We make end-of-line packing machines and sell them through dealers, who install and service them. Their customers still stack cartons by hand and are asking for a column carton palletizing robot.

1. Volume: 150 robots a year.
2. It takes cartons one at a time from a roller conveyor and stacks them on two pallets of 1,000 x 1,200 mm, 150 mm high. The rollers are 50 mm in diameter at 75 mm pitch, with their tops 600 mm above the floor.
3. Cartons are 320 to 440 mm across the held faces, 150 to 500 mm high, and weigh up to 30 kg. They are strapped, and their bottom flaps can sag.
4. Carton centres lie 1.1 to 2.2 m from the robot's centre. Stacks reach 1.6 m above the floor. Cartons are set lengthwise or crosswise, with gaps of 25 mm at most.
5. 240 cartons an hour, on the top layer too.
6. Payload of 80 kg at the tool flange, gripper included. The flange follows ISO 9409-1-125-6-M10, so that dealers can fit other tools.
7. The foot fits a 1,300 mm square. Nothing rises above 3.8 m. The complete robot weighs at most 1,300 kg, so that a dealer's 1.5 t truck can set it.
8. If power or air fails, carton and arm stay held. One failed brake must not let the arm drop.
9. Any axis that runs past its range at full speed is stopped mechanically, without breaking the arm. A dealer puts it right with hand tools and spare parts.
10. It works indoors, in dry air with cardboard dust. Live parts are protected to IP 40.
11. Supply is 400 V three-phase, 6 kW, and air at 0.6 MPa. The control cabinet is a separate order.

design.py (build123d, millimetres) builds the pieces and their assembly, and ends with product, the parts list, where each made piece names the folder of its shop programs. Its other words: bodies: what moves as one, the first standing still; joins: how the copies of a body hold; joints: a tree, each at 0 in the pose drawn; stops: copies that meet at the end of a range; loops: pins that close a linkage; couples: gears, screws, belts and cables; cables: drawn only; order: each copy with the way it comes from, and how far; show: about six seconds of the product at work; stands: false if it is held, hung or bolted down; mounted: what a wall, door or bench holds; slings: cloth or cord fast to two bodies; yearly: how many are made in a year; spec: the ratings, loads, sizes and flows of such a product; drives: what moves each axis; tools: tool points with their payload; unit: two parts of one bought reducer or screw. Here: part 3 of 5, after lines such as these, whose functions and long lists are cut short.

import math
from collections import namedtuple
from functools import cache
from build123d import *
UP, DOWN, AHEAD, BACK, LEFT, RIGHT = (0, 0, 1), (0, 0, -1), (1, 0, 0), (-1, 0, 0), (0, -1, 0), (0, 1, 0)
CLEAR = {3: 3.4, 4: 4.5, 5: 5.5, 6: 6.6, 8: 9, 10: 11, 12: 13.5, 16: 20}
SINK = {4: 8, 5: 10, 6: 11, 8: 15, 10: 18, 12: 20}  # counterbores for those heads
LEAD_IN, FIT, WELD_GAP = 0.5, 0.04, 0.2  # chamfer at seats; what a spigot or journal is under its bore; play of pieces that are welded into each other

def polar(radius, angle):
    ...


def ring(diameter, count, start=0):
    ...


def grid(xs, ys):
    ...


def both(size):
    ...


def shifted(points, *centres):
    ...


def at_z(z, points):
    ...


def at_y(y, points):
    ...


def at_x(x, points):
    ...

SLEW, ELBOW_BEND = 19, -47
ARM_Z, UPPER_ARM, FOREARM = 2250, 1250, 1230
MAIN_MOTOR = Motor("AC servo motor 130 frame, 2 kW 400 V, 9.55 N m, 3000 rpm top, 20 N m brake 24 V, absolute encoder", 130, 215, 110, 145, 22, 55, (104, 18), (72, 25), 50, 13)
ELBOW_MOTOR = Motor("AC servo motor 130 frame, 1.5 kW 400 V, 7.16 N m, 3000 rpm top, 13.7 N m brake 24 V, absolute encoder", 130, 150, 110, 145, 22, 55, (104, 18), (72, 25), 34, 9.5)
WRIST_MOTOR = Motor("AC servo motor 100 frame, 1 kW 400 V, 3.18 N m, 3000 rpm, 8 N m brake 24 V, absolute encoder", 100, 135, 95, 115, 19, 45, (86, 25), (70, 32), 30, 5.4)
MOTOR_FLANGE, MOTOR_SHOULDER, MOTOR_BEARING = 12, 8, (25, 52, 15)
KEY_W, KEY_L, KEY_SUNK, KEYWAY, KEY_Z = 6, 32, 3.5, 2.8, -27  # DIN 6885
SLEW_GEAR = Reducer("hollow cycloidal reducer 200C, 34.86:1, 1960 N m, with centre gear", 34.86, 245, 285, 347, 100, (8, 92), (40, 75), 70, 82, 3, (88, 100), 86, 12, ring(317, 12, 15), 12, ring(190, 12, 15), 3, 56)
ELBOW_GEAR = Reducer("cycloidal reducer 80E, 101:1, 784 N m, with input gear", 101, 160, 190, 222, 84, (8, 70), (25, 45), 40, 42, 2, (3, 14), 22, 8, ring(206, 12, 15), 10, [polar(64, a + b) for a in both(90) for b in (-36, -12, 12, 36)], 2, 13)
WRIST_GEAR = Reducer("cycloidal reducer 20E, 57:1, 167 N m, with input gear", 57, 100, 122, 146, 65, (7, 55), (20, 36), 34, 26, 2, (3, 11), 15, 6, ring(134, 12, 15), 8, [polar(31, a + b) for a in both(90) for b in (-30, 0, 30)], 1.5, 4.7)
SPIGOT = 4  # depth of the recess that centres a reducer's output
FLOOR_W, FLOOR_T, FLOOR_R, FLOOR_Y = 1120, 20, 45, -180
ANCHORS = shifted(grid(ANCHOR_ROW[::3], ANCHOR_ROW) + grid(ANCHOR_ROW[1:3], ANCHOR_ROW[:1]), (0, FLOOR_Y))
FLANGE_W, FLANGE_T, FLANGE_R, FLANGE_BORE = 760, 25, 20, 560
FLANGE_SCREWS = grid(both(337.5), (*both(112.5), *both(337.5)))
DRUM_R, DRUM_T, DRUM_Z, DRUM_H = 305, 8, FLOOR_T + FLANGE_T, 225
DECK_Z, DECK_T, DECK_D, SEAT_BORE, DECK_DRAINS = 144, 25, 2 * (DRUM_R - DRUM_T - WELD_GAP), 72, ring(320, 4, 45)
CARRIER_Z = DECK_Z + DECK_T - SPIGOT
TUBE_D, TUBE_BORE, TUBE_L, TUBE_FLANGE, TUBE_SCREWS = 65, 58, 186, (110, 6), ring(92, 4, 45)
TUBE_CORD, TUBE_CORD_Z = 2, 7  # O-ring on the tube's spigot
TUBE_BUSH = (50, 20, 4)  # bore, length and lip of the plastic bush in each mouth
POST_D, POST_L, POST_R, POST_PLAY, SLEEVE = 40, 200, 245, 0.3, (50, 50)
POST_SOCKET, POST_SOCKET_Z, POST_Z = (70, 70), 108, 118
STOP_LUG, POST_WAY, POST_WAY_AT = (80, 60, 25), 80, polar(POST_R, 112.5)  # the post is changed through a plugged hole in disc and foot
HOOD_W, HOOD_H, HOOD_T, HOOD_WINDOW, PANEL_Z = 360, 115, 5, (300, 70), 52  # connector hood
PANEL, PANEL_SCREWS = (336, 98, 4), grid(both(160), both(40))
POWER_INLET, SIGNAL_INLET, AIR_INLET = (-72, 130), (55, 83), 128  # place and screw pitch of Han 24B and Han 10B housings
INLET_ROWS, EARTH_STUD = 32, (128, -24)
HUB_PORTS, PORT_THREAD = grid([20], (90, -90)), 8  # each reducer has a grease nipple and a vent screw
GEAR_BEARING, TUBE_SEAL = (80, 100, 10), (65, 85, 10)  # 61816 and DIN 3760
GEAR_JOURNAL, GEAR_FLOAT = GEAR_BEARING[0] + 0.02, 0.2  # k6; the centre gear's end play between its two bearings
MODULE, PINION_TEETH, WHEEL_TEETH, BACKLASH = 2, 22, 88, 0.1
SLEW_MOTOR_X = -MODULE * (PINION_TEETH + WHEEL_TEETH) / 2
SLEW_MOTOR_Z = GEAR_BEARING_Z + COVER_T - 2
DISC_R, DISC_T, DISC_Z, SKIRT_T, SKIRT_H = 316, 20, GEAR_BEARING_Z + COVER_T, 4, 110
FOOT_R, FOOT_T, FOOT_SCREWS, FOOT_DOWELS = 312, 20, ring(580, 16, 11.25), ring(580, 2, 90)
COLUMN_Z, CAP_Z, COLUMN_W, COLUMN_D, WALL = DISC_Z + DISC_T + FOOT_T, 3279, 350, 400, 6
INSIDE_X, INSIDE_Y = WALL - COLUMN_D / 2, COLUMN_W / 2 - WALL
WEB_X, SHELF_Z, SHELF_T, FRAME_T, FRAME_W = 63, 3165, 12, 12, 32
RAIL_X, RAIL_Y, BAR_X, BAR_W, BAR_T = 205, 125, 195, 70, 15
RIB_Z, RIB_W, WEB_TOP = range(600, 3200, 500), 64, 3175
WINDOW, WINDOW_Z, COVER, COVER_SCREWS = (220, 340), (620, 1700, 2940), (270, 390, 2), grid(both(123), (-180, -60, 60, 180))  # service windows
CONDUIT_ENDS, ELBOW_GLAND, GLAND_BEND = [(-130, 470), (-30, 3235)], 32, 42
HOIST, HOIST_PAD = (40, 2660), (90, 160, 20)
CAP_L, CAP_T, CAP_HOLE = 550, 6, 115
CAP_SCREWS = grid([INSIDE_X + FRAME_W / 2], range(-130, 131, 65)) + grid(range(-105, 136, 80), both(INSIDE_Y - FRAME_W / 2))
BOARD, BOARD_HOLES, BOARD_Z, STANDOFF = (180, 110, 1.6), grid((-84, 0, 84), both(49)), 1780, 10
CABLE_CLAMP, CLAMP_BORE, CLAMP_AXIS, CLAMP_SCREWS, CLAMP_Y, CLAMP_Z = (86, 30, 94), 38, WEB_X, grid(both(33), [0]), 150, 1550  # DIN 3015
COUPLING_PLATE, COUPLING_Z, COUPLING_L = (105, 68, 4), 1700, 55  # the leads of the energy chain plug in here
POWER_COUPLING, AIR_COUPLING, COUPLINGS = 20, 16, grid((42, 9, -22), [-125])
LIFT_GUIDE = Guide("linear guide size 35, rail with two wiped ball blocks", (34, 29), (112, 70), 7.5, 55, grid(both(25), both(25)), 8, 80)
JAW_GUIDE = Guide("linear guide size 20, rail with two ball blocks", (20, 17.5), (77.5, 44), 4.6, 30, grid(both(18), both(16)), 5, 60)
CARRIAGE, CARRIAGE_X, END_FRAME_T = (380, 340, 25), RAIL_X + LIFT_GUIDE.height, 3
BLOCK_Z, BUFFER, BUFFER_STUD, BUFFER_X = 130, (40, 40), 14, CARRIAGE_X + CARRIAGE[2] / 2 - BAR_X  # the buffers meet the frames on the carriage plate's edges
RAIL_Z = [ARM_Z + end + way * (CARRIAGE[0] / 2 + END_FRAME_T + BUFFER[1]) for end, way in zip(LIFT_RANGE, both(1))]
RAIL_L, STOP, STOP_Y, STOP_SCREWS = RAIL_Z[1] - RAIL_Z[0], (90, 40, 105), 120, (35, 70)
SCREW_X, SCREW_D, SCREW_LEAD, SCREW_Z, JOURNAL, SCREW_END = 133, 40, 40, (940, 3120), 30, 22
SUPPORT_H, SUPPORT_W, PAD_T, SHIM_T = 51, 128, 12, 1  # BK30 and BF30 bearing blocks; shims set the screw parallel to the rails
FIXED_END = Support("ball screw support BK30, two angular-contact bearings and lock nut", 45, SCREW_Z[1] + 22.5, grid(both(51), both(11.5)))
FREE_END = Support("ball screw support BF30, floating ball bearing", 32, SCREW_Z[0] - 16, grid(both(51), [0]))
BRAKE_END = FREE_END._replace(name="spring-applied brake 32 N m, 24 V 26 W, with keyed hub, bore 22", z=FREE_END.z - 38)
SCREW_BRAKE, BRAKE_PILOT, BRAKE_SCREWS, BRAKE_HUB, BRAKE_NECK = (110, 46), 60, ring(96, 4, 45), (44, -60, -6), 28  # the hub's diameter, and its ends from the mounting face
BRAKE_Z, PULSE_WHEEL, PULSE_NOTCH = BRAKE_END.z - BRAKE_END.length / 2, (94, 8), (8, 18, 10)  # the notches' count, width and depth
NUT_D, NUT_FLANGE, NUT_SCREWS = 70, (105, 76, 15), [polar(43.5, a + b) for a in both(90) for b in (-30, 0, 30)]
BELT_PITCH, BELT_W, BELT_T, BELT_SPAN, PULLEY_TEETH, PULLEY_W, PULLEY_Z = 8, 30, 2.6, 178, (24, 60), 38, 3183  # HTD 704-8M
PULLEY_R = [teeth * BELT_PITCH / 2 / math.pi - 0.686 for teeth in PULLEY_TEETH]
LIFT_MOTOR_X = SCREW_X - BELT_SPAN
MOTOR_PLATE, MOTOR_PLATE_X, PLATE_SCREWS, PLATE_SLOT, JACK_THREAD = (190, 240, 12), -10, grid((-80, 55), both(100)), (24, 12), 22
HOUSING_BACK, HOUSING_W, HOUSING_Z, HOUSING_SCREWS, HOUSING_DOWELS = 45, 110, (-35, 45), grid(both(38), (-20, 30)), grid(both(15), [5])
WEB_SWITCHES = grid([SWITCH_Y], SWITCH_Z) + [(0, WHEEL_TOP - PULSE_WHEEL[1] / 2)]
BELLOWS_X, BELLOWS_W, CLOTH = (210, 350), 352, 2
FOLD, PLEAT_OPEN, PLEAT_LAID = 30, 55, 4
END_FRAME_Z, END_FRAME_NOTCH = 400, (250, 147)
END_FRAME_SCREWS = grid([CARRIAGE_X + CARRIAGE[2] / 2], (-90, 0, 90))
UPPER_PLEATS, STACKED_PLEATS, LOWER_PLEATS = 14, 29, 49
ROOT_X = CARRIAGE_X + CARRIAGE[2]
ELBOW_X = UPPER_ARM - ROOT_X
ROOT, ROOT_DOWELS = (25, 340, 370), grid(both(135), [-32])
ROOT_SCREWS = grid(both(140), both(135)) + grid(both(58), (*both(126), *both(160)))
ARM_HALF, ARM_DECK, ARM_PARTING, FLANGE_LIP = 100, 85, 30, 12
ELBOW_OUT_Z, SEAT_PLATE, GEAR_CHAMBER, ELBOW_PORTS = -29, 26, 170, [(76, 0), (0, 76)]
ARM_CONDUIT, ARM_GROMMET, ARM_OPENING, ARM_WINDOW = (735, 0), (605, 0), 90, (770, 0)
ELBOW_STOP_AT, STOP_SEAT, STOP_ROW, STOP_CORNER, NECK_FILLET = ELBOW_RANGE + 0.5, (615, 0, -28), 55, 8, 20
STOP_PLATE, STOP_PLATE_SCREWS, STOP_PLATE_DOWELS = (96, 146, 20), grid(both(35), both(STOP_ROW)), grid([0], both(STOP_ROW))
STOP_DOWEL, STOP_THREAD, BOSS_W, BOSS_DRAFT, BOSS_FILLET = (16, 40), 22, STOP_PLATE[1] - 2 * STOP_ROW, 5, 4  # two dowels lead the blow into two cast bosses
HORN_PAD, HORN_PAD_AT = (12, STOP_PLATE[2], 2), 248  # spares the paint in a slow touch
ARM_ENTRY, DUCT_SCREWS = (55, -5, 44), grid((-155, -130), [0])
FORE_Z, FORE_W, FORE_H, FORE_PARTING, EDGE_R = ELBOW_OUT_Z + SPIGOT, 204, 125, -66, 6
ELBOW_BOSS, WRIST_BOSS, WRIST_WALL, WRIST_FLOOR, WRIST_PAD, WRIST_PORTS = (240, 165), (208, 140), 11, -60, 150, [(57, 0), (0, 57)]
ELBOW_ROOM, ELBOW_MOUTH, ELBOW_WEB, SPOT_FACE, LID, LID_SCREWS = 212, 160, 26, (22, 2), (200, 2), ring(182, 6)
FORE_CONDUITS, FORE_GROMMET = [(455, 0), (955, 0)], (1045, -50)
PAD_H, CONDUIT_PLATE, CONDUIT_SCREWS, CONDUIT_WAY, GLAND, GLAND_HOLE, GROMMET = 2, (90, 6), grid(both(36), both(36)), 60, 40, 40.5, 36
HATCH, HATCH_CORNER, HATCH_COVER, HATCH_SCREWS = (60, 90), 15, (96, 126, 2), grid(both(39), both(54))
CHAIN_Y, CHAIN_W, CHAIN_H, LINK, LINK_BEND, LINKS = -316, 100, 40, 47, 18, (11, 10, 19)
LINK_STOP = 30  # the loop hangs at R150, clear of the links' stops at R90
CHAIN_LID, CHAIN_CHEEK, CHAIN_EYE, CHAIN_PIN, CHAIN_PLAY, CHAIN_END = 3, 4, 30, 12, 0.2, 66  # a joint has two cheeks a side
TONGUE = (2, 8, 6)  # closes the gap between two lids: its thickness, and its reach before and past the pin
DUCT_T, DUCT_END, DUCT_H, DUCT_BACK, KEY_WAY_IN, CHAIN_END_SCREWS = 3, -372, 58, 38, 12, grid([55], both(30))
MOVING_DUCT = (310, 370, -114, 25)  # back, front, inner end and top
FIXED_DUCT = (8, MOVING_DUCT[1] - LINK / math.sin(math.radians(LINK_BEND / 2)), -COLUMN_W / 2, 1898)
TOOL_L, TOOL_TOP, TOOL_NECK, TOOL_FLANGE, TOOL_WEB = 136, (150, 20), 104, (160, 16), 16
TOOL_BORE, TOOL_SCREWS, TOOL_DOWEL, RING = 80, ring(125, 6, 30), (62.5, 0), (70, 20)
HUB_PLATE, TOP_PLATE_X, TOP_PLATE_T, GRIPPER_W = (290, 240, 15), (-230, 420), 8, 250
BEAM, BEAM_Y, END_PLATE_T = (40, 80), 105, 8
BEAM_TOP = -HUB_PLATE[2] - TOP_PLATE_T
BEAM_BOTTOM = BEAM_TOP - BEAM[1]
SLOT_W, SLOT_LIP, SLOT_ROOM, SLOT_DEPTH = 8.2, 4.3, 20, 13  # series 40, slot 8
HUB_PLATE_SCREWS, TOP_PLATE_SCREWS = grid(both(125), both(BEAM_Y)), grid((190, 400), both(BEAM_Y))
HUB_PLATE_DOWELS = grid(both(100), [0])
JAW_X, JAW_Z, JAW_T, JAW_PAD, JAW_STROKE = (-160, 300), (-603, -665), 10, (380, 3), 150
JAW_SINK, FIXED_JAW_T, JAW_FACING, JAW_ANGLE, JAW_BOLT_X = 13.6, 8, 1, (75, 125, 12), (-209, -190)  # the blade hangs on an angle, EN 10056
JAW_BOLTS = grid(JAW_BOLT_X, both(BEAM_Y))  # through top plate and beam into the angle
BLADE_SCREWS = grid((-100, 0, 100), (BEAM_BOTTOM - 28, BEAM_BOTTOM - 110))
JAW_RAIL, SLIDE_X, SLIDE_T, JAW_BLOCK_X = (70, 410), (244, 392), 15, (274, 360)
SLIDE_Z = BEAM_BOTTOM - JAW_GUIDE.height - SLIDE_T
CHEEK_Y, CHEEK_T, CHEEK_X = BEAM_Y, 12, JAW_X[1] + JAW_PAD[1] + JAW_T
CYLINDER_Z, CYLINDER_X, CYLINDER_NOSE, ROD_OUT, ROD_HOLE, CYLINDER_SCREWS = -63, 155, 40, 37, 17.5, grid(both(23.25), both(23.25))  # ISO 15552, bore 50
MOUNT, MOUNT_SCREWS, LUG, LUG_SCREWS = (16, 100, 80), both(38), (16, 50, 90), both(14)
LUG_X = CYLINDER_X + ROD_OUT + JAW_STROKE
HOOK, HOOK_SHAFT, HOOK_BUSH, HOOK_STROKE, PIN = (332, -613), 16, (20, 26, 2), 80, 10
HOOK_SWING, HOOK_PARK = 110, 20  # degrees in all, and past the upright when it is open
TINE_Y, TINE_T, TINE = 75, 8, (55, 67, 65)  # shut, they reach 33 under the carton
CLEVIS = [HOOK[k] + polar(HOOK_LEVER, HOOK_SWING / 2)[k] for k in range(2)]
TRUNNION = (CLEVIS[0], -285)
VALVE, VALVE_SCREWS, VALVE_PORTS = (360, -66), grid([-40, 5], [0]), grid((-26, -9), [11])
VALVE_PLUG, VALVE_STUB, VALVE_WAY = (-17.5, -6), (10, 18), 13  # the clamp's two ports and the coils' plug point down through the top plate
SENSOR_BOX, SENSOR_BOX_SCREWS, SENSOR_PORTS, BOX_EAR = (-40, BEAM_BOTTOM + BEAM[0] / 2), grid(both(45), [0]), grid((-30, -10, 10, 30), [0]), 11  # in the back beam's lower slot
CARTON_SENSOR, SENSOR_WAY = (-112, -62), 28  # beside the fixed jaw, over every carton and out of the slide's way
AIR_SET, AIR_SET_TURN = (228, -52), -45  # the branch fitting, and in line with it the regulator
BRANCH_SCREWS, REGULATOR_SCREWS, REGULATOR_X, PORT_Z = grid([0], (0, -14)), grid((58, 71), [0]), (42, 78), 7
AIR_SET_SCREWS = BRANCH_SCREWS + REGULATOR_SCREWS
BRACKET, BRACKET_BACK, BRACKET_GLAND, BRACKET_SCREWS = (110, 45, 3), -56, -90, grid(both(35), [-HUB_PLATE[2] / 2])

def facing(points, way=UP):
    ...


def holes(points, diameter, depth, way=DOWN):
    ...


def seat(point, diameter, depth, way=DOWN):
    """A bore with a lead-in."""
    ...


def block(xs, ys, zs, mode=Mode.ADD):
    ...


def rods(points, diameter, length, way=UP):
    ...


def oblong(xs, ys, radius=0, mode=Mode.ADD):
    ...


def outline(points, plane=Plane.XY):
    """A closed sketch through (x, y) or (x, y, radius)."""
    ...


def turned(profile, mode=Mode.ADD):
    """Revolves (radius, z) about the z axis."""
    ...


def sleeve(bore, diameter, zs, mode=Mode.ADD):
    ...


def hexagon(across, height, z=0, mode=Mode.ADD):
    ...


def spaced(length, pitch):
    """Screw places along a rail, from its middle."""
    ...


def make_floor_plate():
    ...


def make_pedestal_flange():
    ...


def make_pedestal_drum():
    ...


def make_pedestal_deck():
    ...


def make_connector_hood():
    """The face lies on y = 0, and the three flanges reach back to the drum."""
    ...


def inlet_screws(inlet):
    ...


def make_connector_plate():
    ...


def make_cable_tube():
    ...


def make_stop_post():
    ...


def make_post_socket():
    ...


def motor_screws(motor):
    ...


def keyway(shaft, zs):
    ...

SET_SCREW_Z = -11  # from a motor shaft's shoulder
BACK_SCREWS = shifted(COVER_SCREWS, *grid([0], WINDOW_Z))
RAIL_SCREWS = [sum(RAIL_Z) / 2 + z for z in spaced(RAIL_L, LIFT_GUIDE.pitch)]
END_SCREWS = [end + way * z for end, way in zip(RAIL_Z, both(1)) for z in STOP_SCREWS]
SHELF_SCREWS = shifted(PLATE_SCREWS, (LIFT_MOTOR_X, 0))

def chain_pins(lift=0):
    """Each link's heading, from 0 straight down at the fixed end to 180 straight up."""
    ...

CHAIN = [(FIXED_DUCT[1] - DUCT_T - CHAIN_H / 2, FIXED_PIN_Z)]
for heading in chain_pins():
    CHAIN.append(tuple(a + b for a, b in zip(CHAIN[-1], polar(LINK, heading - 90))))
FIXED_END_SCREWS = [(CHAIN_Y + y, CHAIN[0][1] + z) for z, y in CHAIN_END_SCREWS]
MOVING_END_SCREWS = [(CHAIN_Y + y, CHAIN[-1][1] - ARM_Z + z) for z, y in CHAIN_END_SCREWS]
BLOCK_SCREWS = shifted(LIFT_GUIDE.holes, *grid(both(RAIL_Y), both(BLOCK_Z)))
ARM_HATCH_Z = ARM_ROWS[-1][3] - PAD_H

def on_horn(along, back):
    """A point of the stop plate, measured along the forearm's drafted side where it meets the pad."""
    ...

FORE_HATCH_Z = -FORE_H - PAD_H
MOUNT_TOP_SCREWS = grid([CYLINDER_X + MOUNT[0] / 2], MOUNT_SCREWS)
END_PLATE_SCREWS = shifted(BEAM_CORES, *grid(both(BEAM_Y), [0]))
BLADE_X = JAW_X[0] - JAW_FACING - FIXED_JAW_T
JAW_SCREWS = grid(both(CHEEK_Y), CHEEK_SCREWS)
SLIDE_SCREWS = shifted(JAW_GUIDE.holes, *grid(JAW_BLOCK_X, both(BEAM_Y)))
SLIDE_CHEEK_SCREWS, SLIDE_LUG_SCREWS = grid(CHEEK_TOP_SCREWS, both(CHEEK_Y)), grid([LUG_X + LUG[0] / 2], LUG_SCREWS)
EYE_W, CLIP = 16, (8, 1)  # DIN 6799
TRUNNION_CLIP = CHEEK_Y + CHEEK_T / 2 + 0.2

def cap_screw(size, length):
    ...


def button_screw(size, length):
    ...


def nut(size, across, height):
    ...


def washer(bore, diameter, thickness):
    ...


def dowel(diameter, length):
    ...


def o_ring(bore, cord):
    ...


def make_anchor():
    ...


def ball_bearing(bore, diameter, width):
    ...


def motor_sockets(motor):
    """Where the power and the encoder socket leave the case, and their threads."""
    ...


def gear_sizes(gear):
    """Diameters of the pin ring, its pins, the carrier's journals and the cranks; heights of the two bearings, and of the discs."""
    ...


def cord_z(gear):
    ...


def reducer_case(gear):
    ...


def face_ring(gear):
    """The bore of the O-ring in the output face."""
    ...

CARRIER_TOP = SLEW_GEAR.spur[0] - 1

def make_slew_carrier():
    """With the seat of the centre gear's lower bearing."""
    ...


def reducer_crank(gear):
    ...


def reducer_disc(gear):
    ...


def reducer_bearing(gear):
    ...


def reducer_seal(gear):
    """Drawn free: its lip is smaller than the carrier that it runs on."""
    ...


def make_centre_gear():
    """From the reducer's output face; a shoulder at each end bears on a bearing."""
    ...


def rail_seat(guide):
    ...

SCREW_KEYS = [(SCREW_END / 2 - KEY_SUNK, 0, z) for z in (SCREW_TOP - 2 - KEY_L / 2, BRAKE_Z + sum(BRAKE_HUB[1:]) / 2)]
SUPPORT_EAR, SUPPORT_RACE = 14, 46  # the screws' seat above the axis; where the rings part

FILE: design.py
def support_rings(end):
    half, race = end.length / 2, SUPPORT_RACE / 2 - 0.03
    with BuildPart() as part:
        turned([(JOURNAL / 2, -half), (20, -half), (20, 6.05 - half), (race, 6.05 - half), (race, half - 6.05), (20, half - 6.05), (20, half), (JOURNAL / 2, half)])
        if end is FIXED_END:
            turned([(JOURNAL / 2, half), (20, half), (20, half + 1), (24, half + 1), (24, half + 16), (JOURNAL / 2, half + 16)])
    return part.part


def pulley(teeth, radius, bore, hub):
    with BuildPart() as part:
        with BuildSketch():
            Circle(radius)
            with PolarLocations(radius - 0.7, teeth):
                Circle(2.7, mode=Mode.SUBTRACT)
        extrude(amount=PULLEY_W)
        if hub:
            rods(at_z(0, [(0, 0)]) + at_z(PULLEY_W - 2, [(0, 0)]), 2 * radius + 7, 2)
            rods([(0, 0, 0)], 40, hub, DOWN)
        else:
            sleeve(56, 2 * radius - 26, (0, 12), Mode.SUBTRACT)
            sleeve(56, 2 * radius - 26, (PULLEY_W - 12, PULLEY_W), Mode.SUBTRACT)
        seat((0, 0, -hub), bore, PULLEY_W + hub, UP)
        keyway(bore, (-hub, PULLEY_W))
    return part.part


def make_belt():
    """Its teeth are left off."""
    slope = math.degrees(math.asin((PULLEY_R[1] - PULLEY_R[0]) / BELT_SPAN))
    with BuildPart() as belt:
        with BuildSketch():
            for more, mode in ((BELT_T, Mode.ADD), (0, Mode.SUBTRACT)):
                small, large = [[(x + polar(r + more, a)[0], polar(r + more, a)[1]) for a in (90 + slope, turn, -90 - slope)] for x, r, turn in zip((0, BELT_SPAN), PULLEY_R, (180, 0))]
                with BuildLine():
                    ThreePointArc(*small)
                    ThreePointArc(*large)
                    Line(small[0], large[0])
                    Line(small[2], large[2])
                make_face(mode=mode)
        extrude(amount=BELT_W)
    return belt.part


SWITCH = (12, 15, 35)  # thread, and lengths before and behind the face that it is screwed into


@cache
def make_switch():
    with BuildPart() as switch:
        turned([(0, -SWITCH[2]), (4.5, -SWITCH[2]), (4.5, 6 - SWITCH[2]), (6, 6 - SWITCH[2]), (6, SWITCH[1] - 1), (5, SWITCH[1]), (0, SWITCH[1])])
    return switch.part


def make_hoist_ring():
    """Its stud points along -z, and the ring hangs toward -y."""
    with BuildPart() as hoist:
        turned([(0, -24), (8, -24), (8, 0), (24, 0), (24, 10), (18, 14), (18, 52, 6), (0, 52)])
        with Locations((0, -42, 38)):
            Torus(32, 8)
    return hoist.part

def bellows(steps):
    """A pleated cover, open toward the column, from the heights of its pleats."""
    creases = [(0, 0)]
    for pitch in steps:
        z = creases[-1][0]
        creases += [(z + pitch / 2, math.sqrt(FOLD ** 2 - (pitch / 2) ** 2)), (z + pitch, 0)]
    with BuildPart() as part:
        sections = []
        for z, depth in creases:
            x, y = BELLOWS_X[1] - 2 - depth, BELLOWS_W / 2 - depth
            half = [(BELLOWS_X[0], y - CLOTH), (x - CLOTH, y - CLOTH), (x - CLOTH, CLOTH - y), (BELLOWS_X[0], CLOTH - y), (BELLOWS_X[0], -y), (x, -y), (x, y), (BELLOWS_X[0], y)]
            sections.append(Face(Wire.make_polygon(at_z(z, half))))
        loft(sections, ruled=True, clean=False)
    return part.part


BELLOWS_Z = (END_FRAME_Z + END_FRAME_T, ARM_Z + CARRIAGE[0] / 2 + END_FRAME_T)


def make_lower_bellows():
    return bellows([(ARM_Z - CARRIAGE[0] / 2 - END_FRAME_T - BELLOWS_Z[0]) / LOWER_PLEATS] * LOWER_PLEATS)


def make_upper_bellows():
    """The top pleats hang stretched, and the lowest lie stacked."""
    free = CAP_Z - END_FRAME_T - BELLOWS_Z[1] - STACKED_PLEATS * PLEAT_LAID
    stretched = UPPER_PLEATS // 2
    return bellows([PLEAT_LAID] * STACKED_PLEATS + [free / stretched - PLEAT_OPEN] * stretched + [PLEAT_OPEN] * stretched)


def chain_piece(xs, eye=None, pin=None):
    """A closed length of chain from x to x, with eyes in its outer cheeks at x = eye and pins on its inner cheeks at x = pin. It bends toward +z until the slanted ends meet."""
    half, high, inside = CHAIN_W / 2, CHAIN_H / 2, CHAIN_W / 2 - 2 * CHAIN_CHEEK
    slant, lid, (thick, before, past) = high * math.tan(math.radians(LINK_STOP / 2)), CHAIN_H / 2 - CHAIN_LID, TONGUE
    ends = [[(x + way * CHAIN_PLAY, -high), (x + way * CHAIN_PLAY, 0), (x + way * (CHAIN_PLAY + slant), high)] if x == joint else [(x, -high), (x, high)] for x, joint, way in zip(xs, (eye, pin), (1, -1))]
    with BuildPart() as part:
        extrude(outline(ends[0] + ends[1][::-1], Plane.XZ), half, both=True)
        block((xs[0] - 1, xs[1] + 1), both(inside), both(lid), Mode.SUBTRACT)
        for side in both(1):
            inward, outward = (0, -side, 0), (0, side, 0)
            if eye is not None:
                holes([(eye, side * half, 0)], CHAIN_EYE + 2 * CHAIN_PLAY, 2 * CHAIN_CHEEK, inward)
                rods([(eye, side * half, 0)], CHAIN_EYE + 4 * CHAIN_PLAY, CHAIN_CHEEK - CHAIN_PLAY, inward)
                holes([(eye, side * half, 0)], CHAIN_PIN + CHAIN_PLAY, CHAIN_CHEEK, inward)
            if pin is not None:
                holes([(pin, side * half, 0)], CHAIN_EYE + 6 * CHAIN_PLAY, CHAIN_CHEEK, inward)
                rods([(pin, side * inside, 0)], CHAIN_EYE, CHAIN_CHEEK, outward)
                rods([(pin, side * inside, 0)], CHAIN_PIN, 2 * CHAIN_CHEEK, outward)
        if pin is not None:
            with BuildSketch(Plane.XZ) as tongues:
                with Locations((pin, 0)):
                    Circle(lid - CHAIN_PLAY)
                    Circle(lid - CHAIN_PLAY - thick, mode=Mode.SUBTRACT)
                oblong((pin - before, pin + past), both(high), mode=Mode.INTERSECT)
                for side in both(1):
                    oblong((pin - before, pin - before + thick), (side * (lid - 1.5 * thick), side * high))
            extrude(tongues.sketch, inside - CHAIN_PLAY, both=True)
    return part.part


def make_chain_link():
    return chain_piece((0, LINK), 0, LINK)


def chain_end(way):
    """The end piece that reaches from its joint along x (way 1) or against it (way -1), with threaded inserts."""
    with BuildPart() as end:
        add(chain_piece((0, CHAIN_END), eye=0) if way > 0 else chain_piece((-CHAIN_END, 0), pin=0))
        block((way * 44, way * CHAIN_END), both(CHAIN_W / 2), (-way * CHAIN_H / 2, -way * (CHAIN_H / 2 - 9)))
        holes([(way * x, y, -way * CHAIN_H / 2) for x, y in CHAIN_END_SCREWS], 6, 9, (0, 0, way))
    return end.part


# Cable and air fittings

GLAND_H, CONDUIT_D, SIDE_CONDUIT_D = 42, 42.5, 34.5


def make_conduit_gland():
    with BuildPart() as gland:
        hexagon(55, 9)
        turned([(0, -15), (GLAND / 2, -15), (GLAND / 2, 0), (27, 0), (27, 24), (25, 26), (25, GLAND_H - 2), (23, GLAND_H), (0, GLAND_H)])
        holes([(0, 0, GLAND_H)], CONDUIT_D, GLAND_H - 10)
        holes([(0, 0, GLAND_H)], GLAND - 6, 2 * GLAND_H)
    return gland.part


def make_elbow_gland():
    """Its thread points along -z, and the conduit leaves along x."""
    with BuildPart() as gland:
        hexagon(42, 8)
        rods([(0, 0, 0)], ELBOW_GLAND, 15, DOWN)
        holes([(0, 0, 8)], 26, 23)
        with BuildSketch(Plane.XY.offset(8)):
            Circle(17)
            Circle(13, mode=Mode.SUBTRACT)
        revolve(axis=Axis((GLAND_BEND, 0, 8), RIGHT), revolution_arc=90)
        mouth = (GLAND_BEND, 0, GLAND_BEND + 8)
        rods([mouth], 42, 28, AHEAD)
        holes([mouth], 26, 28, AHEAD)
        holes([(GLAND_BEND + 28, 0, GLAND_BEND + 8)], SIDE_CONDUIT_D, 22, BACK)
    return gland.part


def grommet(hole, wall):
    radius = hole / 2
    with BuildPart() as part:
        turned([(radius - 4, 3), (radius + 3, 3, 1.5), (radius + 3, 0), (radius, 0), (radius, -wall), (radius + 1.5, -wall), (radius, -wall - 3), (radius - 4, -wall - 3)])
    return part.part


def make_tube_bush():
    bore, length, lip = TUBE_BUSH
    inner, outer = bore / 2, (TUBE_BORE + 1.5 * FIT) / 2
    with BuildPart() as bush:
        turned([(inner, -length, 1.5), (outer - LEAD_IN, -length), (outer, LEAD_IN - length), (outer, 0), (TUBE_D / 2 - 1, 0), (TUBE_D / 2 - 1, lip), (inner, lip, lip)])
    return bush.part


def make_hole_plug():
    """Drawn free: it is larger than its hole."""
    radius = (POST_WAY + 1) / 2
    with BuildPart() as plug:
        turned([(0, 0), (radius - 4, 0), (radius - 4, -15), (radius - 1, -15), (radius, -12), (radius, 0), (radius + 2.5, 0), (radius + 2.5, 3, 1.5), (0, 3)])
    return plug.part


def clamp_half(zs):
    """One jaw of the clamp, which stands on z = 0; the bundle runs along y."""
    with BuildPart() as half:
        block(both(CABLE_CLAMP[0] / 2), both(CABLE_CLAMP[1] / 2), zs)
        holes([(0, -CABLE_CLAMP[1], CLAMP_AXIS)], CLAMP_BORE, 2 * CABLE_CLAMP[1], RIGHT)
        holes(at_z(CABLE_CLAMP[2], CLAMP_SCREWS), CLEAR[6], CABLE_CLAMP[2])
    return half.part


def coupling(size):
    """A bulkhead piece with what is plugged into it from both sides; it bears on z = 0."""
    with BuildPart() as part:
        hexagon(size + 4, 5)
        turned([(0, -COUPLING_L), (size / 2 - 1, -COUPLING_L, 2), (size / 2 - 1, -15), (size / 2, -15), (size / 2, COUPLING_L, 3), (0, COUPLING_L)])
    return part.part


def inlet(pitch):
    """A rectangular panel connector with its insert and locking lever."""
    with BuildPart() as part:
        with BuildSketch():
            RectangleRounded(pitch + 10, 43, 4)
        extrude(amount=4)
        block(both(pitch / 2 - 6), both(20), (4, 28))
        block(both(pitch / 2 - 9), both(17), (14, 28), Mode.SUBTRACT)
        block(both(pitch / 2 - 10), both(16.5), (-22, 0))
        block(both(pitch / 2 - 16), (20, 27), (14, 24))
        holes(at_z(4, inlet_screws((0, pitch))), CLEAR[4], 4)
    return part.part


def make_air_coupling():
    with BuildPart() as part:
        hexagon(21, 7)
        turned([(0, -24), (7, -24), (7, -15), (8, -15), (8, 3), (6, 3), (6, 14), (4.5, 16), (6, 18), (5.5, 30), (0, 30)])
        holes([(0, 0, 30)], 5.6, 54)
    return part.part


def make_valve_block():
    with BuildPart() as part:
        block((-46, 12), both(23), (0, 10))
        for side in both(1):
            block((-44, 0), (side * 3.8, side * 22), (10, 34))
            block((0, 50), (side * 3.8, side * 22), (12, 36))
        rods(at_z(34, VALVE_PORTS), 12, 8)
        rods(at_z(0, [*VALVE_PORTS, VALVE_PLUG]), *VALVE_STUB, DOWN)
        rods([(-46, 0, 5)], 10, 12, BACK)
        holes(at_z(10, VALVE_SCREWS), CLEAR[4], 10)
    return part.part


BRANCH_L = (28, 20)


def make_air_branch():
    """Three push-in ports fan out against x, and one points along it."""
    with BuildPart() as part:
        rods([(0, 0, 0)], 18, 2 * PORT_Z)
        block(both(4.5), (BRANCH_SCREWS[1][1] - 4.5, 0), (0, 2 * PORT_Z))
        for angle, length in [(0, BRANCH_L[1]), *[(180 + a, BRANCH_L[0]) for a in (-30, 0, 30)]]:
            rods([(0, 0, PORT_Z)], 2 * PORT_Z - 1, length, (*polar(1, angle), 0))
        holes(at_z(2 * PORT_Z, BRANCH_SCREWS), CLEAR[4], 2 * PORT_Z)
    return part.part


REGULATOR_OUT = (REGULATOR_X[0] + 7, 17, PORT_Z)


def make_air_regulator():
    with BuildPart() as part:
        block(REGULATOR_X, both(11), (0, 2 * PORT_Z + 6))
        rods([(REGULATOR_X[0], 0, PORT_Z)], 2 * PORT_Z - 1, 8, BACK)
        rods([REGULATOR_OUT], 2 * PORT_Z - 1, 8, LEFT)
        rods([(REGULATOR_X[1], 0, PORT_Z + 3)], 16, 20, AHEAD)
        holes(at_z(2 * PORT_Z + 6, REGULATOR_SCREWS), CLEAR[4], 2 * PORT_Z + 6)
        holes(at_z(2 * PORT_Z + 6, REGULATOR_SCREWS), SINK[4], 6)
    return part.part


def make_sensor_box():
    with BuildPart() as part:
        with BuildSketch():
            RectangleRounded(104, 30, 8)
        extrude(amount=16)
        rods(at_z(16, SENSOR_PORTS), 14, 10)
        holes(at_z(16, SENSOR_BOX_SCREWS), CLEAR[5], 16)
        holes(at_z(16, SENSOR_BOX_SCREWS), SINK[5], 16 - BOX_EAR)
    return part.part


CYLINDER_W, CYLINDER_L, CYLINDER_BORE, PISTON_L, ROD_D, ROD_THREAD = 65, 106 + JAW_STROKE, 50, 24, 20, (16, 32)


def make_clamp_barrel():
    """Its front face is on z = 0."""
    with BuildPart() as barrel:
        with BuildSketch():
            RectangleRounded(CYLINDER_W, CYLINDER_W, 7)
        extrude(amount=-CYLINDER_L)
        rods([(0, 0, 0)], CYLINDER_NOSE - FIT, 29)
        rods([(0, -CYLINDER_W / 2, z) for z in (-15, 15 - CYLINDER_L)], 17, 14, LEFT)
        holes([(0, 0, -40)], CYLINDER_BORE, JAW_STROKE + PISTON_L)
        holes([(0, 0, 29)], ROD_D + 0.06, 70)
        holes(at_z(0, CYLINDER_SCREWS), 8, 17)
    return barrel.part


def make_clamp_rod():
    shoulder, piston, (size, length) = LUG_X - CYLINDER_X, (CYLINDER_BORE - 0.1) / 2, ROD_THREAD
    with BuildPart() as rod:
        turned([(0, -40 - PISTON_L), (piston, -40 - PISTON_L), (piston, -40), (ROD_D / 2, -40), (ROD_D / 2, shoulder), (size / 2, shoulder), (size / 2, shoulder + length), (0, shoulder + length)])
    return rod.part


HOOK_SPAN = TRUNNION[1] - CLEVIS[1]
HOOK_ROOM, HOOK_PORTS = (-62, -62 - 18 - HOOK_STROKE), (-38, -200)


def make_hook_barrel():
    """Hangs from its eye at the origin."""
    with BuildPart() as barrel:
        turned([(0, -16), (14, -16), (18, -22), (18, -215), (12, -215), (12, -233), (0, -233)])
        rods([(0, -EYE_W / 2, 0)], 24, EYE_W, RIGHT)
        block(both(12), both(EYE_W / 2), (-17, 0))
        rods([(0, -17, z) for z in HOOK_PORTS], 12, 14, LEFT)
        holes([(0, -EYE_W / 2, 0)], PIN + 0.03, EYE_W, RIGHT)
        holes([(0, 0, HOOK_ROOM[0])], 32, HOOK_ROOM[0] - HOOK_ROOM[1])
        holes([(0, 0, HOOK_ROOM[0])], 12.06, 200)
    return barrel.part


FORK = (20, 9, 40)  # across, gap and depth of the rod's clevis


def make_hook_rod():
    with BuildPart() as rod:
        turned([(0, HOOK_ROOM[0]), (15.95, HOOK_ROOM[0]), (15.95, HOOK_ROOM[0] - 18), (6, HOOK_ROOM[0] - 18), (6, FORK[2] + 8 - HOOK_SPAN), (0, FORK[2] + 8 - HOOK_SPAN)])
        block(both(FORK[0] / 2), both(FORK[0] / 2), (-HOOK_SPAN - 11, FORK[2] + 11 - HOOK_SPAN))
        block(both(FORK[0]), both(FORK[1] / 2), (-HOOK_SPAN - 11, FORK[2] - HOOK_SPAN), Mode.SUBTRACT)
        holes([(0, -FORK[0], -HOOK_SPAN)], PIN, 2 * FORK[0], RIGHT)
    return rod.part


def make_clevis_pin():
    with BuildPart() as pin:
        turned([(0, 2), (7, 2), (7, 0), ((PIN - FIT) / 2, 0), ((PIN - FIT) / 2, -FORK[0] - 4), (0, -FORK[0] - 4)])
        sleeve(CLIP[0], 2 * PIN, (-FORK[0] - 0.2 - CLIP[1] - 0.05, -FORK[0] - 0.2), Mode.SUBTRACT)
    return pin.part


def make_hook_bush():
    with BuildPart() as bush:
        turned([(HOOK_SHAFT / 2, -CHEEK_T), (HOOK_BUSH[0] / 2, -CHEEK_T), (HOOK_BUSH[0] / 2, 0), (HOOK_BUSH[1] / 2, 0), (HOOK_BUSH[1] / 2, HOOK_BUSH[2]), (HOOK_SHAFT / 2, HOOK_BUSH[2])])
    return bush.part


# Frames of the links and of the units on them

def frame(origin, x_way, z_way):
    return Plane(origin, x_dir=x_way, z_dir=z_way).location


def on(place, points, way=UP):
    return [place * spot for spot in facing(points, way)]


BASE = Location()
COLUMN = Rot(0, 0, SLEW - 90)
SADDLE = COLUMN * Pos(0, 0, ARM_Z)
ARM = SADDLE * Pos(ROOT_X, 0, 0)
ELBOW = ARM * Pos(ELBOW_X, 0, 0)
FORE = ELBOW * Pos(0, 0, FORE_Z) * Rot(0, 0, ELBOW_BEND)
WRIST = FORE * Pos(FOREARM, 0, 0)
WRIST_CASE = WRIST * Pos(0, 0, -WRIST_BOSS[1] - WRIST_GEAR.collar[1])
WRIST_OUT = WRIST_CASE * Rot(0, 0, 90 - SLEW - ELBOW_BEND)
TOOL = WRIST_OUT * Pos(0, 0, -TOOL_L)
SLEW_CASE, SLEW_OUT = COLUMN * Pos(0, 0, CARRIER_Z), Pos(0, 0, CARRIER_Z)
ELBOW_CASE, ELBOW_OUT = ELBOW * Pos(0, 0, ELBOW_OUT_Z), FORE * Pos(0, 0, -SPIGOT)
SLEW_ROTOR, LIFT_ROTOR = COLUMN * Pos(SLEW_MOTOR_X, 0, SLEW_MOTOR_Z), COLUMN * frame((LIFT_MOTOR_X, 0, SHELF_Z), BACK, DOWN)
ELBOW_ROTOR, WRIST_ROTOR = ELBOW * frame((0, 0, ARM_DECK), BACK, UP), WRIST * frame((0, 0, WRIST_FLOOR), BACK, UP)
MOTORS = {"Slew": (MAIN_MOTOR, SLEW_ROTOR * Rot(0, 0, 90)), "Lift": (MAIN_MOTOR, LIFT_ROTOR), "Elbow": (ELBOW_MOTOR, ELBOW_ROTOR), "Wrist": (WRIST_MOTOR, WRIST_ROTOR)}
PLUG_WAYS = {"Slew": (LEFT, LEFT), "Lift": (LEFT, LEFT), "Elbow": (LEFT, RIGHT), "Wrist": (RIGHT, LEFT)}  # where power and encoder cable leave
REDUCERS = {"Slew": (SLEW_GEAR, SLEW_CASE, SLEW_OUT), "Elbow": (ELBOW_GEAR, ELBOW_CASE, ELBOW_OUT), "Wrist": (WRIST_GEAR, WRIST_CASE, WRIST_OUT)}
SHOULDER = Pos(0, 0, -MOTOR_SHOULDER)
SCREW = COLUMN * Pos(SCREW_X, 0, 0)
PANEL_AT = frame((0, FLANGE_W / 2, DRUM_Z + PANEL_Z), AHEAD, RIGHT)
ACROSS = lambda x: frame((x, 0, 0), RIGHT, AHEAD)  # a plate across the arm's direction, its z pointing ahead
ALONG = lambda y: frame((0, y, 0), AHEAD, LEFT)  # a plate along it, its z pointing to the chain's side
TOP_PLATE = TOOL * Pos(0, 0, BEAM_TOP)
CONDUIT_SEATS = [ARM * Pos(*ARM_CONDUIT, ARM_DECK + PAD_H)] + [FORE * Pos(*place, PAD_H) for place in FORE_CONDUITS]
HATCH_SEATS = [FORE * frame((*place, FORE_HATCH_Z), AHEAD, DOWN) for place in FORE_CONDUITS] + [ARM * frame((*ARM_WINDOW, ARM_HATCH_Z), AHEAD, DOWN)]
ELBOW_STOP, POST = ARM * frame(STOP_SEAT, AHEAD, DOWN), Pos(0, -POST_R, POST_Z)
CLAMP_SEATS = [frame((0, CLAMP_Y, DECK_Z), AHEAD, DOWN), COLUMN * frame((WEB_X, 0, CLAMP_Z), RIGHT, BACK)]
AIR_SET_AT = TOP_PLATE * Pos(*AIR_SET, TOP_PLATE_T) * Rot(0, 0, AIR_SET_TURN)
BOX_AT = TOOL * frame((SENSOR_BOX[0], GRIPPER_W / 2, SENSOR_BOX[1]), AHEAD, RIGHT)
HOOK_AT = lambda y: TOOL * Pos(HOOK[0], 0, HOOK[1]) * ALONG(y) * Rot(0, 0, HOOK_PARK)
BRAKE_AT = lambda motor: Pos(0, 0, motor.body - motor.brake + 2)
END_FRAME_ZS = (END_FRAME_Z + END_FRAME_T / 2, ARM_Z - (CARRIAGE[0] + END_FRAME_T) / 2, ARM_Z + (CARRIAGE[0] + END_FRAME_T) / 2, CAP_Z - END_FRAME_T / 2)
JAW_RAIL_X, JAW_RAIL_L = sum(JAW_RAIL) / 2, JAW_RAIL[1] - JAW_RAIL[0]
JAW_RAIL_SCREWS = grid([JAW_RAIL_X + x for x in spaced(JAW_RAIL_L, JAW_GUIDE.pitch)], both(BEAM_Y))


def slot_nuts(points, z, way):
    return [TOOL * frame((x, y, z - way[2] * SLOT_LIP), AHEAD, way) for x, y in points]


# The places of all pieces that come more than once
AT = {
    "Anchor": on(BASE, at_z(0, ANCHORS)),
    "Anchor washer": on(BASE, at_z(FLOOR_T, ANCHORS)),
    "Anchor nut": on(BASE, at_z(FLOOR_T + 3, ANCHORS)),
    "Pedestal washer": on(BASE, at_z(DRUM_Z, FLANGE_SCREWS)),
    "Pedestal screw": on(BASE, at_z(DRUM_Z + 3, FLANGE_SCREWS)),
    "Panel screw": on(PANEL_AT, at_z(PANEL[2], PANEL_SCREWS)),
    "Inlet screw": on(PANEL_AT, at_z(PANEL[2] + 4, inlet_screws(POWER_INLET) + inlet_screws(SIGNAL_INLET))),
    "Tube screw": on(BASE, at_z(DECK_Z - TUBE_FLANGE[1], TUBE_SCREWS), DOWN),
    "Tube bush": on(BASE, [(0, 0, DECK_Z + TUBE_L)]) + on(BASE, [(0, 0, DECK_Z - TUBE_FLANGE[1])], DOWN),
    "Clamp base": CLAMP_SEATS,
    "Clamp cap": CLAMP_SEATS,
    "Clamp screw": [at for place in CLAMP_SEATS for at in on(place, at_z(CABLE_CLAMP[2], CLAMP_SCREWS))],
    "Power coupling": on(COLUMN, at_z(COUPLING_Z, COUPLINGS[:2])),
    "Power coupling nut": on(COLUMN, at_z(COUPLING_Z - COUPLING_PLATE[2], COUPLINGS[:2]), DOWN),
    "Coupling nut": [PANEL_AT * Pos(AIR_INLET, 10, -5), *on(COLUMN, at_z(COUPLING_Z - COUPLING_PLATE[2], COUPLINGS[2:]), DOWN)],
    "Slew carrier screw": on(BASE, at_z(DECK_Z, SLEW_GEAR.out_screws), DOWN),
    "Slew case screw": on(SLEW_CASE, at_z(SLEW_GEAR.collar[0], SLEW_GEAR.screws), DOWN),
    "Elbow case screw": on(ELBOW_CASE, at_z(ELBOW_GEAR.collar[0], ELBOW_GEAR.screws), DOWN),
    "Wrist case screw": on(WRIST_CASE, at_z(WRIST_GEAR.collar[0], WRIST_GEAR.screws), DOWN),
    "Elbow carrier washer": on(FORE, at_z(SPOT_FACE[1] - ELBOW_WEB, ELBOW_GEAR.out_screws), DOWN),
    "Elbow carrier screw": on(FORE, at_z(SPOT_FACE[1] - ELBOW_WEB - 2, ELBOW_GEAR.out_screws), DOWN),
    "Stop plate dowel": on(ELBOW_STOP, at_z(-STOP_DOWEL[1] / 2, STOP_PLATE_DOWELS)),
    "Horn pad": [ELBOW_STOP * Pos(0, 0, STOP_PLATE[2] / 2) * Rot(turn, 0, 0) * Pos(*on_horn(HORN_PAD_AT, 0)) * Rot(0, 0, ELBOW_STOP_AT) * ALONG(0) for turn in (0, 180)],
    "Stop plate screw": on(ELBOW_STOP, at_z(STOP_PLATE[2], STOP_PLATE_SCREWS)),
    "Wrist carrier screw": on(TOOL, at_z(TOOL_L - TOOL_WEB, WRIST_GEAR.out_screws), DOWN),
    **{name: [COLUMN * Pos(*HUB_PORTS[k], DISC_Z), ELBOW * Pos(*ELBOW_PORTS[k], ARM_DECK), WRIST * Pos(*WRIST_PORTS[k], WRIST_FLOOR)] for k, name in enumerate(("Grease nipple", "Vent screw"))},
    "Motor screw": [at for motor, place in MOTORS.values() for at in on(place, at_z(MOTOR_FLANGE, motor_screws(motor)))],
    "Key": [place * Pos(motor.shaft / 2 - KEY_SUNK, 0, KEY_Z) for (motor, _), place in zip(MOTORS.values(), (SLEW_ROTOR, LIFT_ROTOR, ELBOW_ROTOR, WRIST_ROTOR))]
           + [SCREW * Pos(*point) for point in SCREW_KEYS],
    "Set screw": [place * SHOULDER * frame((shaft / 2 - KEY_SUNK + KEY_W + 6, 0, SET_SCREW_Z), UP, AHEAD) for place, shaft in ((SLEW_ROTOR, MAIN_MOTOR.shaft), (ELBOW_ROTOR, ELBOW_MOTOR.shaft), (WRIST_ROTOR, WRIST_MOTOR.shaft))],
    "Power plug": [place * frame(motor_sockets(motor)[0][0], PLUG_WAYS[axis][0], AHEAD) for axis, (motor, place) in MOTORS.items()],
    "Encoder plug": [place * frame(motor_sockets(motor)[1][0], PLUG_WAYS[axis][1], AHEAD) for axis, (motor, place) in MOTORS.items()],
    "Foot screw": on(COLUMN, at_z(COLUMN_Z, FOOT_SCREWS)),
    "Foot dowel": on(COLUMN, at_z(DISC_Z + 5, FOOT_DOWELS)),
    "Column rib": [COLUMN * frame((0, side * INSIDE_Y, z), AHEAD, (0, 0, -side)) for side in both(1) for z in RIB_Z],
    "Hoist pad": [COLUMN * Pos(HOIST[0], 0, HOIST[1]) * ALONG(y) for y in (HOIST_PAD[2] - INSIDE_Y, INSIDE_Y)],
    "Hoist ring": [COLUMN * frame((HOIST[0], side * COLUMN_W / 2, HOIST[1]), (-side, 0, 0), (0, side, 0)) for side in both(1)],
    "Service cover": [COLUMN * Pos(0, 0, z) * ACROSS(-COLUMN_D / 2 - COVER[2]) for z in WINDOW_Z],
    "Cover screw": on(COLUMN, at_x(-COLUMN_D / 2 - COVER[2], BACK_SCREWS), BACK),
    "Cap screw": on(COLUMN, at_z(CAP_Z + CAP_T, CAP_SCREWS)),
    "Board standoff": on(COLUMN, at_x(WEB_X, shifted(BOARD_HOLES, (0, BOARD_Z))), BACK),
    "Board screw": on(COLUMN, at_x(WEB_X - STANDOFF - BOARD[2], shifted(BOARD_HOLES, (0, BOARD_Z))), BACK),
    "Lift rail": [COLUMN * frame((RAIL_X, y, sum(RAIL_Z) / 2), UP, AHEAD) for y in both(RAIL_Y)],
    "Rail pad": [COLUMN * frame((RAIL_X, side * RAIL_Y, sum(RAIL_Z) / 2), (0, 0, -side), AHEAD) for side in both(1)],
    "Lift block": [SADDLE * frame((RAIL_X, y, z), UP, AHEAD) for y, z in grid(both(RAIL_Y), both(BLOCK_Z))],
    "Rail screw": on(COLUMN, at_x(RAIL_X + rail_seat(LIFT_GUIDE), grid(both(RAIL_Y), RAIL_SCREWS)), AHEAD),
    "End stop": [COLUMN * frame((BAR_X, y, z), (0, 0, way), AHEAD) for y in both(STOP_Y) for z, way in zip(RAIL_Z, both(1))],
    "Buffer": [COLUMN * frame((BAR_X + BUFFER_X, y, z), AHEAD, (0, 0, -way)) for y in both(STOP_Y) for z, way in zip(RAIL_Z, both(1))],
    "Stop screw": on(COLUMN, at_x(BAR_X + STOP[2] - 13, grid(both(STOP_Y), END_SCREWS)), AHEAD),
    "Support screw": [at for end in (FIXED_END, FREE_END, BRAKE_END) for at in on(SCREW, at_x(SUPPORT_EAR, shifted(end.holes, (0, end.z))), AHEAD)],
    "Lower shim": [COLUMN * Pos(0, 0, end.z) * ACROSS(SCREW_X - SUPPORT_H - SHIM_T) for end in (FREE_END, BRAKE_END)],
    "Brake screw": on(SCREW, at_z(BRAKE_Z - SCREW_BRAKE[1], BRAKE_SCREWS), DOWN),
    "Limit switch": on(COLUMN, at_x(WEB_X + WALL, WEB_SWITCHES[:2]), AHEAD),
    "Pulse sensor": on(COLUMN, at_x(WEB_X + WALL, WEB_SWITCHES[2:]), AHEAD),
    "Switch nut": on(COLUMN, at_x(WEB_X + WALL, WEB_SWITCHES), AHEAD) + on(COLUMN, at_x(WEB_X, WEB_SWITCHES), BACK)
                  + on(TOP_PLATE, [(*CARTON_SENSOR, 0)], DOWN) + on(TOP_PLATE, [(*CARTON_SENSOR, TOP_PLATE_T)]),
    "Plate washer": on(COLUMN, at_z(SHELF_Z + MOTOR_PLATE[2], SHELF_SCREWS)),
    "Plate screw": on(COLUMN, at_z(SHELF_Z + MOTOR_PLATE[2] + 2, SHELF_SCREWS)),
    "Pulley washer": on(COLUMN, at_z(PULLEY_Z + PULLEY_W, grid((LIFT_MOTOR_X, SCREW_X), [0]))),
    "Pulley screw": on(COLUMN, at_z(PULLEY_Z + PULLEY_W + 4, grid((LIFT_MOTOR_X, SCREW_X), [0]))),

    "Nut screw": on(SADDLE * Pos(SCREW_X, 0, 0), at_z(HOUSING_Z[0] - NUT_FLANGE[2], NUT_SCREWS), DOWN),
    "Block screw": on(SADDLE, at_x(ROOT_X - 9, BLOCK_SCREWS), AHEAD),
    "Housing screw": on(SADDLE, at_x(ROOT_X - 11, HOUSING_SCREWS), AHEAD),
    "Housing dowel": on(SADDLE, at_x(CARRIAGE_X - 14, HOUSING_DOWELS), AHEAD),
    "Root dowel": on(SADDLE, at_x(ROOT_X - 20, ROOT_DOWELS), AHEAD),
    "Root washer": on(ARM, at_x(ROOT[0], ROOT_SCREWS), AHEAD),
    "Root screw": on(ARM, at_x(ROOT[0] + 2.5, ROOT_SCREWS), AHEAD),
    "Bellows frame": [COLUMN * Pos(0, 0, z) for z in END_FRAME_ZS],
    "Frame standoff": on(COLUMN, at_z(COLUMN_Z, END_FRAME_SCREWS)),
    "Frame screw": [at for z, way in zip(END_FRAME_ZS, (1, -1, 1, -1)) for at in on(COLUMN, at_z(z + way * END_FRAME_T / 2, END_FRAME_SCREWS), (0, 0, way))],
    "Chain link": [COLUMN * Pos(x, CHAIN_Y, z) * Rot(0, 90 - heading, 0) for (x, z), heading in zip(CHAIN, chain_pins())],
    "Chain screw": on(COLUMN, at_x(FIXED_DUCT[1], FIXED_END_SCREWS), AHEAD) + on(SADDLE, at_x(MOVING_DUCT[1], MOVING_END_SCREWS), AHEAD),
    "Duct screw": on(SADDLE, at_x(MOVING_DUCT[0] + DUCT_T, DUCT_SCREWS), AHEAD),
    "Elbow gland": [COLUMN * frame(point, way, LEFT) for point, way in zip(at_y(-COLUMN_W / 2, CONDUIT_ENDS), (UP, DOWN))],
    "Elbow gland nut": on(COLUMN, at_y(-INSIDE_Y, CONDUIT_ENDS), RIGHT),
    "Conduit plate": CONDUIT_SEATS,
    "Conduit screw": [at for place in CONDUIT_SEATS for at in on(place, at_z(CONDUIT_PLATE[1], CONDUIT_SCREWS))],
    "Conduit gland": [place * Pos(0, 0, CONDUIT_PLATE[1]) for place in CONDUIT_SEATS] + [TOOL * Pos(0, BRACKET_GLAND, BRACKET[1])],
    "Gland nut": [place * Pos(0, 0, -7) for place in CONDUIT_SEATS] + [TOOL * Pos(0, BRACKET_GLAND, BRACKET[1] - BRACKET[2] - 7)],
    "Hatch cover": HATCH_SEATS,
    "Hatch screw": [at for place in HATCH_SEATS for at in on(place, at_z(HATCH_COVER[2], HATCH_SCREWS))],
    "Lid screw": on(FORE, at_z(-ELBOW_BOSS[1] - LID[1], LID_SCREWS), DOWN),
    "Tool screw": on(TOOL, at_z(-HUB_PLATE[2], TOOL_SCREWS), DOWN),
    "Hub plate screw": on(TOOL, at_z(0, HUB_PLATE_SCREWS)),
    "Hub plate dowel": on(TOOL, at_z(BEAM_TOP + 1, HUB_PLATE_DOWELS)),
    "Top plate screw": on(TOP_PLATE, at_z(TOP_PLATE_T, TOP_PLATE_SCREWS)),
    "Slot nut": slot_nuts(HUB_PLATE_SCREWS + TOP_PLATE_SCREWS, BEAM_TOP, UP),
    "Rail nut": slot_nuts(JAW_RAIL_SCREWS, BEAM_BOTTOM, DOWN) + [BOX_AT * Pos(x, y, -SLOT_LIP) for x, y in SENSOR_BOX_SCREWS],
    "Beam": [TOOL * Pos(TOP_PLATE_X[0], y, BEAM_TOP - BEAM[1] / 2) for y in both(BEAM_Y)],
    "End plate": [TOOL * Pos(0, 0, BEAM_TOP - BEAM[1] / 2) * ACROSS(x) for x in (TOP_PLATE_X[0] - END_PLATE_T, TOP_PLATE_X[1])],
    "End plate screw": [at for x, way in zip(TOP_PLATE_X, both(1)) for at in on(TOOL * Pos(0, 0, BEAM_TOP - BEAM[1] / 2), at_x(x + way * END_PLATE_T, END_PLATE_SCREWS), (way, 0, 0))],
    "Jaw bolt": on(TOP_PLATE, at_z(TOP_PLATE_T, JAW_BOLTS)),
    "Blade screw": on(TOOL, at_x(BLADE_X + FIXED_JAW_T - 0.08, BLADE_SCREWS), AHEAD),
    "Jaw rail": [TOOL * frame((JAW_RAIL_X, y, BEAM_BOTTOM), AHEAD, DOWN) for y in both(BEAM_Y)],
    "Jaw block": [TOOL * frame((x, y, BEAM_BOTTOM), AHEAD, DOWN) for x, y in grid(JAW_BLOCK_X, both(BEAM_Y))],
    "Jaw rail screw": on(TOOL, at_z(BEAM_BOTTOM - rail_seat(JAW_GUIDE), JAW_RAIL_SCREWS), DOWN),
    "Slide screw": on(TOOL, at_z(SLIDE_Z, SLIDE_SCREWS), DOWN),
    "Jaw cheek": [TOOL * ALONG(y) for y in both(CHEEK_Y)],
    "Cheek screw": on(TOOL, at_z(SLIDE_Z + SLIDE_T - 7, SLIDE_CHEEK_SCREWS)),
    "Jaw screw": on(TOOL, at_x(CHEEK_X - JAW_T + 0.08, JAW_SCREWS), BACK),
    "Lug screw": on(TOOL, at_z(SLIDE_Z, SLIDE_LUG_SCREWS), DOWN),
    "Mount screw": on(TOP_PLATE, at_z(TOP_PLATE_T, MOUNT_TOP_SCREWS)),
    "Cylinder screw": on(TOOL * Pos(0, 0, CYLINDER_Z), at_x(CYLINDER_X + MOUNT[0], CYLINDER_SCREWS), AHEAD),
    "Hook bush": [TOOL * frame((HOOK[0], side * (CHEEK_Y - CHEEK_T / 2), HOOK[1]), AHEAD, (0, -side, 0)) for side in both(1)],
    "Tine": [HOOK_AT(y) for y in both(TINE_Y)],
    "Clip": [TOOL * frame((TRUNNION[0], side * TRUNNION_CLIP, TRUNNION[1]), BACK, (0, side, 0)) for side in both(1)] + [TOOL * frame((CLEVIS[0], FORK[0] / 2 + 0.2, CLEVIS[1]), BACK, RIGHT)],
    "Trunnion spacer": [TOOL * frame((TRUNNION[0], side * (CHEEK_Y - CHEEK_T / 2 - 0.25), TRUNNION[1]), BACK, (0, -side, 0)) for side in both(1)],
    "Valve screw": on(TOP_PLATE, at_z(TOP_PLATE_T + 10, shifted(VALVE_SCREWS, VALVE))),
    "Air set screw": on(AIR_SET_AT, at_z(2 * PORT_Z, AIR_SET_SCREWS)),
    "Sensor box screw": on(BOX_AT, at_z(BOX_EAR, SENSOR_BOX_SCREWS)),
    "Bracket screw": on(TOOL, at_y(-HUB_PLATE[1] / 2 - BRACKET[2], BRACKET_SCREWS), LEFT),
}
for axis, (motor, place) in MOTORS.items():
    AT[f"{axis} motor bearing"] = [place * Pos(0, 0, z) for z in (6, motor.body - 4)]
    AT[f"{axis} encoder"] = [place * Pos(0, 0, motor.body + motor.cover[1])]
for axis, (gear, case_at, out_at) in REDUCERS.items():
    AT[f"{axis} main bearing"] = [case_at * Pos(0, 0, z) for z in gear_sizes(gear)[4][:2]]
    AT[f"{axis} cycloid disc"] = [out_at * Pos(x, 0, z) for x, z in zip((1, -1), gear_sizes(gear)[5])]
    AT[f"{axis} crank"] = [out_at * Pos(*spot) for spot in ring(2 * gear.crank, gear.cranks)]


def copies(name, shape):
    return [place * shape for place in AT[name]]


def clocking_pin(pin):
    return Pos(*pin.at, -pin.length / 2) * dowel(pin.d, pin.length)


def face_o_ring(gear):
    return Pos(0, 0, 0.4 * gear.cord) * o_ring(face_ring(gear), gear.cord)


def case_o_ring(gear):
    return Pos(0, 0, cord_z(gear)) * o_ring(gear.body - 1.8 * gear.cord, gear.cord)


if __name__ == "__main__":
    assembly = Compound(children=[
        BASE * make_floor_plate(),  # Floor plate-1
        *copies("Anchor", make_anchor()),  # Anchor
        *copies("Anchor washer", washer(17, 30, 3)),  # Anchor washer
        *copies("Anchor nut", nut(16, 24, 14.8)),  # Anchor nut
        Pos(0, 0, FLOOR_T) * make_pedestal_flange(),  # Pedestal flange-1
        Pos(0, 0, DRUM_Z) * make_pedestal_drum(),  # Pedestal drum-1
        Pos(0, 0, DECK_Z) * make_pedestal_deck(),  # Pedestal deck-1
        Pos(0, FLANGE_W / 2, DRUM_Z) * make_connector_hood(),  # Connector hood-1
        *copies("Pedestal washer", washer(17, 30, 3)),  # Pedestal washer
        *copies("Pedestal screw", cap_screw(16, 45)),  # Pedestal screw
        PANEL_AT * make_connector_plate(),  # Connector plate-1
        *copies("Panel screw", button_screw(5, 10)),  # Panel screw
        PANEL_AT * Pos(POWER_INLET[0], 0, PANEL[2]) * inlet(POWER_INLET[1]),  # Power inlet-1
        PANEL_AT * Pos(SIGNAL_INLET[0], 0, PANEL[2]) * inlet(SIGNAL_INLET[1]),  # Signal inlet-1
        *copies("Inlet screw", cap_screw(4, 8)),  # Inlet screw
        PANEL_AT * Pos(AIR_INLET, 10, PANEL[2]) * make_air_coupling(),  # Air coupling-1
        *copies("Coupling nut", nut(AIR_COUPLING, 21, 5)),  # Coupling nut
        PANEL_AT * Pos(*EARTH_STUD, PANEL[2]) * cap_screw(6, 12),  # Earth screw-1
        PANEL_AT * Pos(*EARTH_STUD, -5.2) * nut(6, 10, 5.2),  # Earth nut-1
        Pos(0, 0, DECK_Z) * make_cable_tube(),  # Cable tube-1
        Pos(0, 0, DECK_Z + TUBE_CORD_Z) * o_ring(SEAT_BORE - 1.8 * TUBE_CORD, TUBE_CORD),  # Tube O-ring-1
        *copies("Tube screw", cap_screw(5, 16)),  # Tube screw
        *copies("Tube bush", make_tube_bush()),  # Tube bush
        *copies("Clamp base", clamp_half((0, CLAMP_AXIS))),  # Clamp base
        *copies("Clamp cap", clamp_half((CLAMP_AXIS, CABLE_CLAMP[2]))),  # Clamp cap
        *copies("Clamp screw", cap_screw(6, 100)),  # Clamp screw
        Pos(0, -POST_R, POST_SOCKET_Z) * make_post_socket(),  # Post socket-1
        POST * make_stop_post(),  # Stop post-1
        POST * Pos(0, 0, POST_L - SLEEVE[1] - 4) * washer(POST_D - 1, *SLEEVE),  # Stop sleeve-1

        SLEW_CASE * reducer_case(SLEW_GEAR),  # Slew reducer case-1
        SLEW_OUT * make_slew_carrier(),  # Slew carrier-1
        SLEW_OUT * Pos(0, 0, CARRIER_TOP - GEAR_BEARING[2] - GEAR_FLOAT) * ball_bearing(*GEAR_BEARING),  # Carrier bearing-1
        *copies("Slew main bearing", reducer_bearing(SLEW_GEAR)),  # Slew main bearing
        *copies("Slew cycloid disc", reducer_disc(SLEW_GEAR)),  # Slew cycloid disc
        *copies("Slew crank", reducer_crank(SLEW_GEAR)),  # Slew crank
        SLEW_CASE * Pos(0, 0, SLEW_GEAR.case[0]) * reducer_seal(SLEW_GEAR),  # Slew reducer seal-1
        SLEW_CASE * Rot(0, 0, 180 / WHEEL_TEETH) * make_centre_gear(),  # Centre gear-1
        SLEW_OUT * face_o_ring(SLEW_GEAR),  # Slew face O-ring-1
        SLEW_CASE * case_o_ring(SLEW_GEAR),  # Slew case O-ring-1
        *copies("Slew carrier screw", cap_screw(12, 45)),  # Slew carrier screw
        *copies("Slew case screw", cap_screw(12, 55)),  # Slew case screw
